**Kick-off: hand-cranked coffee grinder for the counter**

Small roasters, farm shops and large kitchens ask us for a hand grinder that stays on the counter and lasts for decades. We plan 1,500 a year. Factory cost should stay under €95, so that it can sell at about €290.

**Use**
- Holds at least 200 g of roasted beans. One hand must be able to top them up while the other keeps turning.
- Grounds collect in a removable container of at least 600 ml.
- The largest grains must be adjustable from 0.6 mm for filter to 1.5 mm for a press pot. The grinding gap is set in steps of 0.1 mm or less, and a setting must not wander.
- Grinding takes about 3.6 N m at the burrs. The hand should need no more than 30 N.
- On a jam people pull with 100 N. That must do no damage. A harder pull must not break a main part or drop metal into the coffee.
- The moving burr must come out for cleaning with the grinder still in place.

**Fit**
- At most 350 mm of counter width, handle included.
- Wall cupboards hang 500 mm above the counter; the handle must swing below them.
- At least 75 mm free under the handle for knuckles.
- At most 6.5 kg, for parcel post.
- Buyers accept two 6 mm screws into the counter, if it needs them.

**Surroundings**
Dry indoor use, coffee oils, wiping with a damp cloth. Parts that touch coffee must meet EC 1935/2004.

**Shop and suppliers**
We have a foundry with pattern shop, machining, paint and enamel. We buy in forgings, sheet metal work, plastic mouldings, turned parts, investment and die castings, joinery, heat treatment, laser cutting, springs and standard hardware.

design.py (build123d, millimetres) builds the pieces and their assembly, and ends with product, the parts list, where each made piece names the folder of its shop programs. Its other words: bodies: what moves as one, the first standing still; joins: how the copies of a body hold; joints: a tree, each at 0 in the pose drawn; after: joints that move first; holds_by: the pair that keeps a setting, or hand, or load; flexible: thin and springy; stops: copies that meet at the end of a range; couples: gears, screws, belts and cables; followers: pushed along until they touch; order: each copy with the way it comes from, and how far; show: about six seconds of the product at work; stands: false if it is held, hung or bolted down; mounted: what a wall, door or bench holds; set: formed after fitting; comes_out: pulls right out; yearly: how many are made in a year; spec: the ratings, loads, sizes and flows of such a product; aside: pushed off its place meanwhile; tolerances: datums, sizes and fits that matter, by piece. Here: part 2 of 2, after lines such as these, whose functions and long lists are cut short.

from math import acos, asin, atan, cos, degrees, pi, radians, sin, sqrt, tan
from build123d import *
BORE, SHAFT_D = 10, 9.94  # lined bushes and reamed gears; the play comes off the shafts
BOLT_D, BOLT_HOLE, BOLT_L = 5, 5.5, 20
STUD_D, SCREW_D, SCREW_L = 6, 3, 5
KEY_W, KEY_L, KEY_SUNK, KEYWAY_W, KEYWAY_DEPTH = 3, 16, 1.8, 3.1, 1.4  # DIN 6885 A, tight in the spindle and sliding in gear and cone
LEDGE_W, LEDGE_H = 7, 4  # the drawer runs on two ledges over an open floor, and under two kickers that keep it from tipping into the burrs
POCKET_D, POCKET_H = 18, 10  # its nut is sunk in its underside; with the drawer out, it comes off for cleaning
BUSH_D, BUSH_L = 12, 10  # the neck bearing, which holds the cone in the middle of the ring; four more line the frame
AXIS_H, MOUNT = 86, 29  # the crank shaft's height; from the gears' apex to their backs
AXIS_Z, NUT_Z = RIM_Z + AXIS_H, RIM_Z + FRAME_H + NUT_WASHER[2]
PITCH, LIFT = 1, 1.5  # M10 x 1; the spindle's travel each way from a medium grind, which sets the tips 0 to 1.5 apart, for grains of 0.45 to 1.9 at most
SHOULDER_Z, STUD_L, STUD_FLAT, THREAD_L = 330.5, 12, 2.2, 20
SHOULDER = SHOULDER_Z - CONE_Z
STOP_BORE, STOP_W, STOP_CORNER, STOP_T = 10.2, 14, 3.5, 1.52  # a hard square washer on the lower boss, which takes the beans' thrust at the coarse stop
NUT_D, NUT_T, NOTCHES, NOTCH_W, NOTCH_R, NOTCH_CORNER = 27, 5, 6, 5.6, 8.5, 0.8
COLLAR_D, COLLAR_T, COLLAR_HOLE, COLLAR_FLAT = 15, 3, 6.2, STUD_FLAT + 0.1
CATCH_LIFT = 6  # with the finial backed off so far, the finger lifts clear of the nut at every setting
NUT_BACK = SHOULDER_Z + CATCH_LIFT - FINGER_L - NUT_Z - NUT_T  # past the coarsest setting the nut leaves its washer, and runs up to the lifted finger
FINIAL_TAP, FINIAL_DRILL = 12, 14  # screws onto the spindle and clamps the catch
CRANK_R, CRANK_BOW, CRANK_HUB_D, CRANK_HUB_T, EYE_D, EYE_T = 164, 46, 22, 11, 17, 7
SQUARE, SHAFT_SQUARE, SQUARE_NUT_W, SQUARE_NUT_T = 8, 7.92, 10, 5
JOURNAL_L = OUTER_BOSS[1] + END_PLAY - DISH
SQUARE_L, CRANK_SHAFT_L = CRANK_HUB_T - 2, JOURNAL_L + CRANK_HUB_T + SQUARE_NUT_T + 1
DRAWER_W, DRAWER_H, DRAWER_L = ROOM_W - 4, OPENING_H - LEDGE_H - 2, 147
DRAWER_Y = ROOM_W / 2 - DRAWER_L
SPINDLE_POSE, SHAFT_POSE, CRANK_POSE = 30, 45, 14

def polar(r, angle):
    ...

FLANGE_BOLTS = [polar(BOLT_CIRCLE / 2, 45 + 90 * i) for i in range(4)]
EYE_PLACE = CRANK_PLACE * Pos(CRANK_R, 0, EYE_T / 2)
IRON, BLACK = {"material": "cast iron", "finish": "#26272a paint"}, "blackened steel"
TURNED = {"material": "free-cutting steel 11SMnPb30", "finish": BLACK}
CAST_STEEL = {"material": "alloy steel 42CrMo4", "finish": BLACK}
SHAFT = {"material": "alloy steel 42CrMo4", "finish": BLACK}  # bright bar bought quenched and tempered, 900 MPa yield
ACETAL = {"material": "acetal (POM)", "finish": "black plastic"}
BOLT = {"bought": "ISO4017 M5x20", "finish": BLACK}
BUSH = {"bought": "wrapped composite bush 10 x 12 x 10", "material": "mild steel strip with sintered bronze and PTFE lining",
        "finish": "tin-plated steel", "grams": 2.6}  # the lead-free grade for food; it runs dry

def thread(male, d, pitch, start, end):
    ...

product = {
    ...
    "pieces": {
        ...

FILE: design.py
        "Ring burr": {"folder": "ring_burr", **CAST_STEEL},
        "Cone burr": {"folder": "cone_burr", **CAST_STEEL},
        "Bevel gear": {"folder": "bevel_gear", **CAST_STEEL},
        "Spindle gear": {"folder": "spindle_gear", **CAST_STEEL},
        "Gear washer": {"folder": "gear_washer", **ACETAL},
        "Nut washer": {"folder": "nut_washer", **ACETAL},

        "Spindle": {"folder": "spindle", **SHAFT,
                    "threads": [thread(True, STUD_D, 1, 0, POCKET_H - 1), thread(True, BORE, PITCH, SHOULDER - THREAD_L, SHOULDER), thread(True, STUD_D, 1, SHOULDER + 2, SHOULDER + STUD_L)]},
        "Crank shaft": {"folder": "crank_shaft", **SHAFT, "threads": [thread(True, STUD_D, 1, JOURNAL_L + CRANK_HUB_T, CRANK_SHAFT_L)]},
        "Adjusting nut": {"folder": "adjusting_nut", **TURNED, "threads": [thread(False, BORE, PITCH, 0, NUT_T)]},
        "Catch": {"folder": "catch", **CAST_STEEL},
        "Finial": {"folder": "finial", **TURNED, "threads": [thread(False, STUD_D, 1, 0, FINIAL_TAP)]},
        "Grip pin": {"folder": "grip_pin", "material": "structural steel S355", "finish": BLACK, "set": True},
        "Grip": {"folder": "grip", "material": "beech", "finish": "cherry"},  # beech, stained that colour and varnished
        "Ferrule": {"folder": "ferrule", "material": "brass C360", "finish": "brass"},
        "Drawer front": {"folder": "drawer_front", **IRON, "material": "beech"},
        "Drawer back": {"folder": "drawer_back", "material": "beech", "finish": "beech"},
        "Drawer side": {"folder": "drawer_side", "material": "beech", "finish": "beech"},
        "Drawer bottom": {"folder": "drawer_bottom", "material": "plywood", "finish": "plywood"},
        "Knob": {"folder": "knob", **TURNED},
        "Stop washer": {"folder": "stop_washer", "material": "spring steel", "finish": BLACK},
        "Hopper bolt": BOLT,
        "Frame bolt": BOLT,
        "Knob bolt": BOLT,  # set with thread lock
        "Frame nut": {"bought": "ISO4032 M5", "finish": BLACK},  # set with thread lock
        "Rim screw": {"bought": "ISO7045 M3x5", "finish": BLACK},
        "Guard screw": {"bought": "ISO7045 M3x5", "finish": BLACK},
        "Knob washer": {"bought": "ISO7089 M5", "finish": BLACK},
        "Grip washer": {"bought": "ISO7089 M6", "finish": BLACK},
        "Crank nut": {"bought": "square nut DIN 557 M6", "material": "steel", "finish": BLACK, "grams": 3,
                      "threads": [thread(False, STUD_D, 1, 0, SQUARE_NUT_T)]},  # set with thread lock
        "Cone washer": {"bought": "ISO7089 M6", "material": "stainless steel 304", "finish": "stainless steel"},
        "Cone nut": {"bought": "ISO7040 M6", "material": "stainless steel 304", "finish": "stainless steel"},
        "Dowel": {"bought": "ISO2338 4x12", "finish": "bright steel"},
        "Key": {"bought": "parallel key DIN6885 A 3 x 3 x 16, steel C45", "material": "steel C45", "finish": "bright steel", "grams": 1.1},
        "Neck bush": BUSH,
        "Frame bush": BUSH,
        "Gear pin": {"bought": "slotted spring pin ISO 8752 2.5 x 20, heavy duty, 4.38 kN", "material": "spring steel", "finish": BLACK, "grams": 0.5, "flexible": True},
    },
    "bodies": {
        "stand": ["Base-1"],
        "crank": ["Crank shaft-1", "Bevel gear-1", "Gear pin-1", "Crank-1", "Crank nut-1", "Grip pin-1", "Grip washer-1"],
        "grip": ["Grip-1", "Ferrule-1"],
        "gear": ["Spindle gear-1", "Stop washer-1"],
        "spindle": ["Spindle-1", "Key-1", "Key-2", "Cone burr-1", "Cone washer-1", "Cone nut-1"],
        "catch": ["Catch-1"],
        "finial": ["Finial-1"],
        "nut": ["Adjusting nut-1"],
        "drawer": ["Drawer front-1", "Drawer back-1", "Drawer side-1", "Drawer side-2", "Drawer bottom-1", "Knob-1", "Knob washer-1", "Knob bolt-1"],
    },
    "joins": [
        ["Gear pin-1", "Bevel gear-1", "press"], ["Gear pin-1", "Crank shaft-1", "press"], ["Neck bush-1", "Ring burr-1", "press"],
        *[[f"Dowel-{i}", "Hopper-1", "press"] for i in (1, 2)],
        *[[f"Frame bush-{i}", "Frame-1", "press"] for i in range(1, 5)],
        ["Grip pin-1", "Crank-1", "stake"], ["Grip pin-1", "Grip washer-1", "stake"], ["Ferrule-1", "Grip-1", "glue"],  # the ferrule is set in epoxy
        *[[f"Drawer side-{i}", f"Drawer {end}-1", "glue"] for i in (1, 2) for end in ("front", "back", "bottom")],
    ],
    "joints": [
        {"name": "crank", "type": "hinge", "on": "stand", "moves": "crank", "at": [MOUNT, 0, AXIS_Z], "axis": [-1, 0, 0], "holds_by": "hand"},
        {"name": "grip", "type": "hinge", "on": "crank", "moves": "grip", "at": list(EYE_PLACE.position), "axis": [1, 0, 0]},
        {"name": "burr", "type": "hinge", "on": "stand", "moves": "gear", "at": [0, 0, AXIS_Z - MOUNT], "axis": [0, 0, -1]},
        {"name": "lift", "type": "slide", "on": "gear", "moves": "spindle", "at": [0, 0, AXIS_Z - MOUNT], "axis": [0, 0, 1], "range": [-LIFT, LIFT]},
        {"name": "finial", "type": "screw", "pitch": 1, "on": "spindle", "moves": "finial", "at": [0, 0, SHOULDER_Z + COLLAR_T], "axis": [0, 0, 1],
         "range": [0, 360 * (STUD_L - COLLAR_T)], "comes_out": True, "holds_by": ["Finial-1", "Catch-1"]},
        {"name": "catch", "type": "slide", "on": "spindle", "moves": "catch", "at": [0, 0, SHOULDER_Z], "axis": [0, 0, 1], "range": [0, CATCH_LIFT],
         "after": {"finial": 360 * CATCH_LIFT}, "holds_by": "hand"},  # with the finial right off it lifts off too
        {"name": "grind", "type": "screw", "pitch": PITCH, "on": "spindle", "moves": "nut", "at": [0, 0, NUT_Z], "axis": [0, 0, -1], "range": [-360 * NUT_BACK / PITCH, 360 * LIFT / PITCH],
         "after": {"finial": 360 * CATCH_LIFT, "catch": CATCH_LIFT}, "holds_by": ["Catch-1", "Adjusting nut-1"]},
        {"name": "drawer", "type": "slide", "on": "stand", "moves": "drawer", "at": [0, DRAWER_Y, LEDGE_H], "axis": [0, -1, 0], "range": [0, DRAWER_L + 5], "comes_out": True},
    ],
    "stops": [{"joint": "lift", "at": -LIFT, "between": ["Key-1", "Stop washer-1"]}, {"joint": "lift", "at": LIFT, "between": ["Cone burr-1", "Ring burr-1"]},
              {"joint": "grind", "at": -360 * NUT_BACK / PITCH, "between": ["Adjusting nut-1", "Catch-1"]}, {"joint": "finial", "at": 0, "between": ["Finial-1", "Catch-1"]},
              {"joint": "catch", "at": 0, "between": ["Catch-1", "Spindle-1"]}, {"joint": "catch", "at": CATCH_LIFT, "between": ["Catch-1", "Finial-1"]},
              {"joint": "drawer", "at": 0, "between": ["Drawer back-1", "Base-1"]}],
    "couples": [{"follows": "burr", "drive": "crank", "ratio": 1, "between": ["Spindle gear-1", "Bevel gear-1"]}],
    "followers": [{"joint": "lift", "between": ["Adjusting nut-1", "Nut washer-1"], "toward": -1}],
    "stands": False,
    "mounted": ["Base-1"],  # screwed to the counter through its lugs
    "spec": {"size": [315, 187, 351], "grams": 5800,
             "work": [{"drive": "crank", "by": "hand", "out": "burr", "travel": 360, "newtons": 3600}],
             "loads": [{"joint": "crank", "newton_metres": 16.4}, {"joint": "crank", "newtons": 100},  # a hard pull against a jam
                       {"on": "Cone burr-1", "newtons": 300, "way": [0, 0, -1]},  # the beans' thrust
                       {"on": "Cone burr-1", "newtons": 130, "way": [0, 1, 0]}]},  # one hard bean
    "tolerances": {"together": [["Frame", "Hopper"], ["Bevel gear", "Crank shaft"]]},  # the gear's pin hole is drilled with a feeler in the end play
    "order": [
        {"put": ["Base-1"]},
        {"group": "ring", "steps": [
            {"put": ["Ring burr-1"]},
            {"put": ["Neck bush-1"], "from": [0, 0, 1], "travel": 15}]},
        {"put": ["@ring"], "from": [0, 0, 1], "travel": 30},
        {"put": ["Hopper-1"], "from": [0, 0, 1], "travel": 25},
        *[{"put": [f"Hopper bolt-{i}"], "path": [[0, 0, BOLT_L + 0.5], [2 * x, 2 * y, 0]]} for i, (x, y) in enumerate(FLANGE_BOLTS, 1)],
        {"put": ["Cover-1"], "from": [0, 0, 1], "travel": 20},
        {"put": [f"Rim screw-{i}" for i in range(1, 5)], "from": [0, 0, 1], "travel": 10},
        {"put": ["Dowel-1", "Dowel-2"], "from": [0, 0, 1], "travel": 50},
        {"group": "frame", "steps": [
            {"put": ["Frame-1"]},
            {"put": ["Frame bush-1"], "from": [0, 0, -1], "travel": 30},
            {"put": ["Frame bush-2"], "from": [0, 0, 1], "travel": 20},
            {"put": ["Frame bush-3"], "path": [[-BUSH_L - 1, 0, 0], [0, -40, 0]]},
            {"put": ["Frame bush-4"], "from": [1, 0, 0], "travel": 20}]},
        {"put": ["@frame"], "from": [0, 0, 1], "travel": 50},
        {"put": ["Stop washer-1"], "from": [0, -1, 0], "travel": 40},

        {"put": ["Spindle gear-1"], "path": [[0, 0, 2 * STOP_T], [0, -40, 0]]},
        {"put": [f"Frame bolt-{i}" for i in range(1, 5)], "from": [0, 0, 1], "travel": 25},
        {"put": [f"Frame nut-{i}" for i in range(1, 5)], "from": [0, 0, -1], "travel": 8},
        {"group": "cone", "steps": [
            {"put": ["Spindle-1"]},
            {"put": ["Key-2"], "from": [*polar(1, SPINDLE_POSE), 0], "travel": 10},
            {"put": ["Cone burr-1"], "from": [0, 0, -1], "travel": 40},
            {"put": ["Cone washer-1"], "from": [0, 0, -1], "travel": 15},
            {"put": ["Cone nut-1"], "from": [0, 0, -1], "travel": 15}]},
        {"put": ["@cone"], "from": [0, 0, -1], "travel": 345},
        {"put": ["Key-1"], "path": [[*polar(5, SPINDLE_POSE), 0], [0, 25, 0]], "aside": {"Spindle gear-1": [0, 0, STOP_T + KEY_L + 2 * LIFT]}},
        {"put": ["Nut washer-1"], "from": [0, 0, 1], "travel": 32},
        {"put": ["Adjusting nut-1"], "from": [0, 0, 1], "travel": 30},
        {"put": ["Bevel gear-1"], "path": [[0, 0, 8], [0, -40, 0]]},
        {"put": ["Gear washer-1"], "from": [0, -1, 0], "travel": 30},
        {"put": ["Crank shaft-1"], "from": [1, 0, 0], "travel": 95},
        {"put": ["Gear pin-1"], "from": [0, -1, -1], "travel": 30},
        {"put": ["Guard-1"], "from": [0, -1, 0], "travel": 40},
        {"put": [f"Guard screw-{i}" for i in range(1, 5)], "from": [0, -1, 0], "travel": 10},
        {"put": ["Guard-2"], "from": [0, 1, 0], "travel": 40},
        {"put": [f"Guard screw-{i}" for i in range(5, 9)], "from": [0, 1, 0], "travel": 10},
        {"put": ["Catch-1"], "from": [0, 0, 1], "travel": 30},
        {"put": ["Finial-1"], "from": [0, 0, 1], "travel": 12},
        {"group": "handle", "steps": [
            {"put": ["Grip-1"]},
            {"put": ["Ferrule-1"], "from": [-1, 0, 0], "travel": 25}]},
        {"group": "arm", "steps": [
            {"put": ["Crank-1"]},
            {"put": ["Grip pin-1"], "from": [1, 0, 0], "travel": 12},
            {"put": ["@handle"], "from": [1, 0, 0], "travel": 100},
            {"put": ["Grip washer-1"], "from": [1, 0, 0], "travel": 10}]},
        {"put": ["@arm"], "from": [1, 0, 0], "travel": 20},
        {"put": ["Crank nut-1"], "from": [1, 0, 0], "travel": 10},
        {"group": "drawer", "steps": [
            {"put": ["Drawer front-1"]},
            {"put": ["Knob washer-1"], "from": [0, 1, 0], "travel": 10},
            {"put": ["Knob bolt-1"], "from": [0, 1, 0], "travel": 25},
            {"put": ["Knob-1"], "from": [0, -1, 0], "travel": 15},
            {"put": ["Drawer bottom-1"], "from": [0, 1, 0], "travel": 10},
            {"put": ["Drawer side-1", "Drawer side-2"], "from": [0, 1, 0], "travel": 140},
            {"put": ["Drawer back-1"], "from": [0, 1, 0], "travel": 10}]},
        {"put": ["@drawer"], "from": [0, -1, 0], "travel": 165},
    ],
    "show": [{"move": {"finial": 360 * CATCH_LIFT}, "seconds": 0.5}, {"move": {"catch": CATCH_LIFT}, "seconds": 0.2}, {"move": {"grind": 120}, "seconds": 0.5},
             {"move": {"catch": 0}, "seconds": 0.2}, {"move": {"finial": 0}, "seconds": 0.5},
             {"move": {"crank": 1080, "grip": 1080}, "seconds": 3, "steady": True}, {"move": {"drawer": 90}, "seconds": 1}, {"move": {"drawer": 0}, "seconds": 0.8}],
}
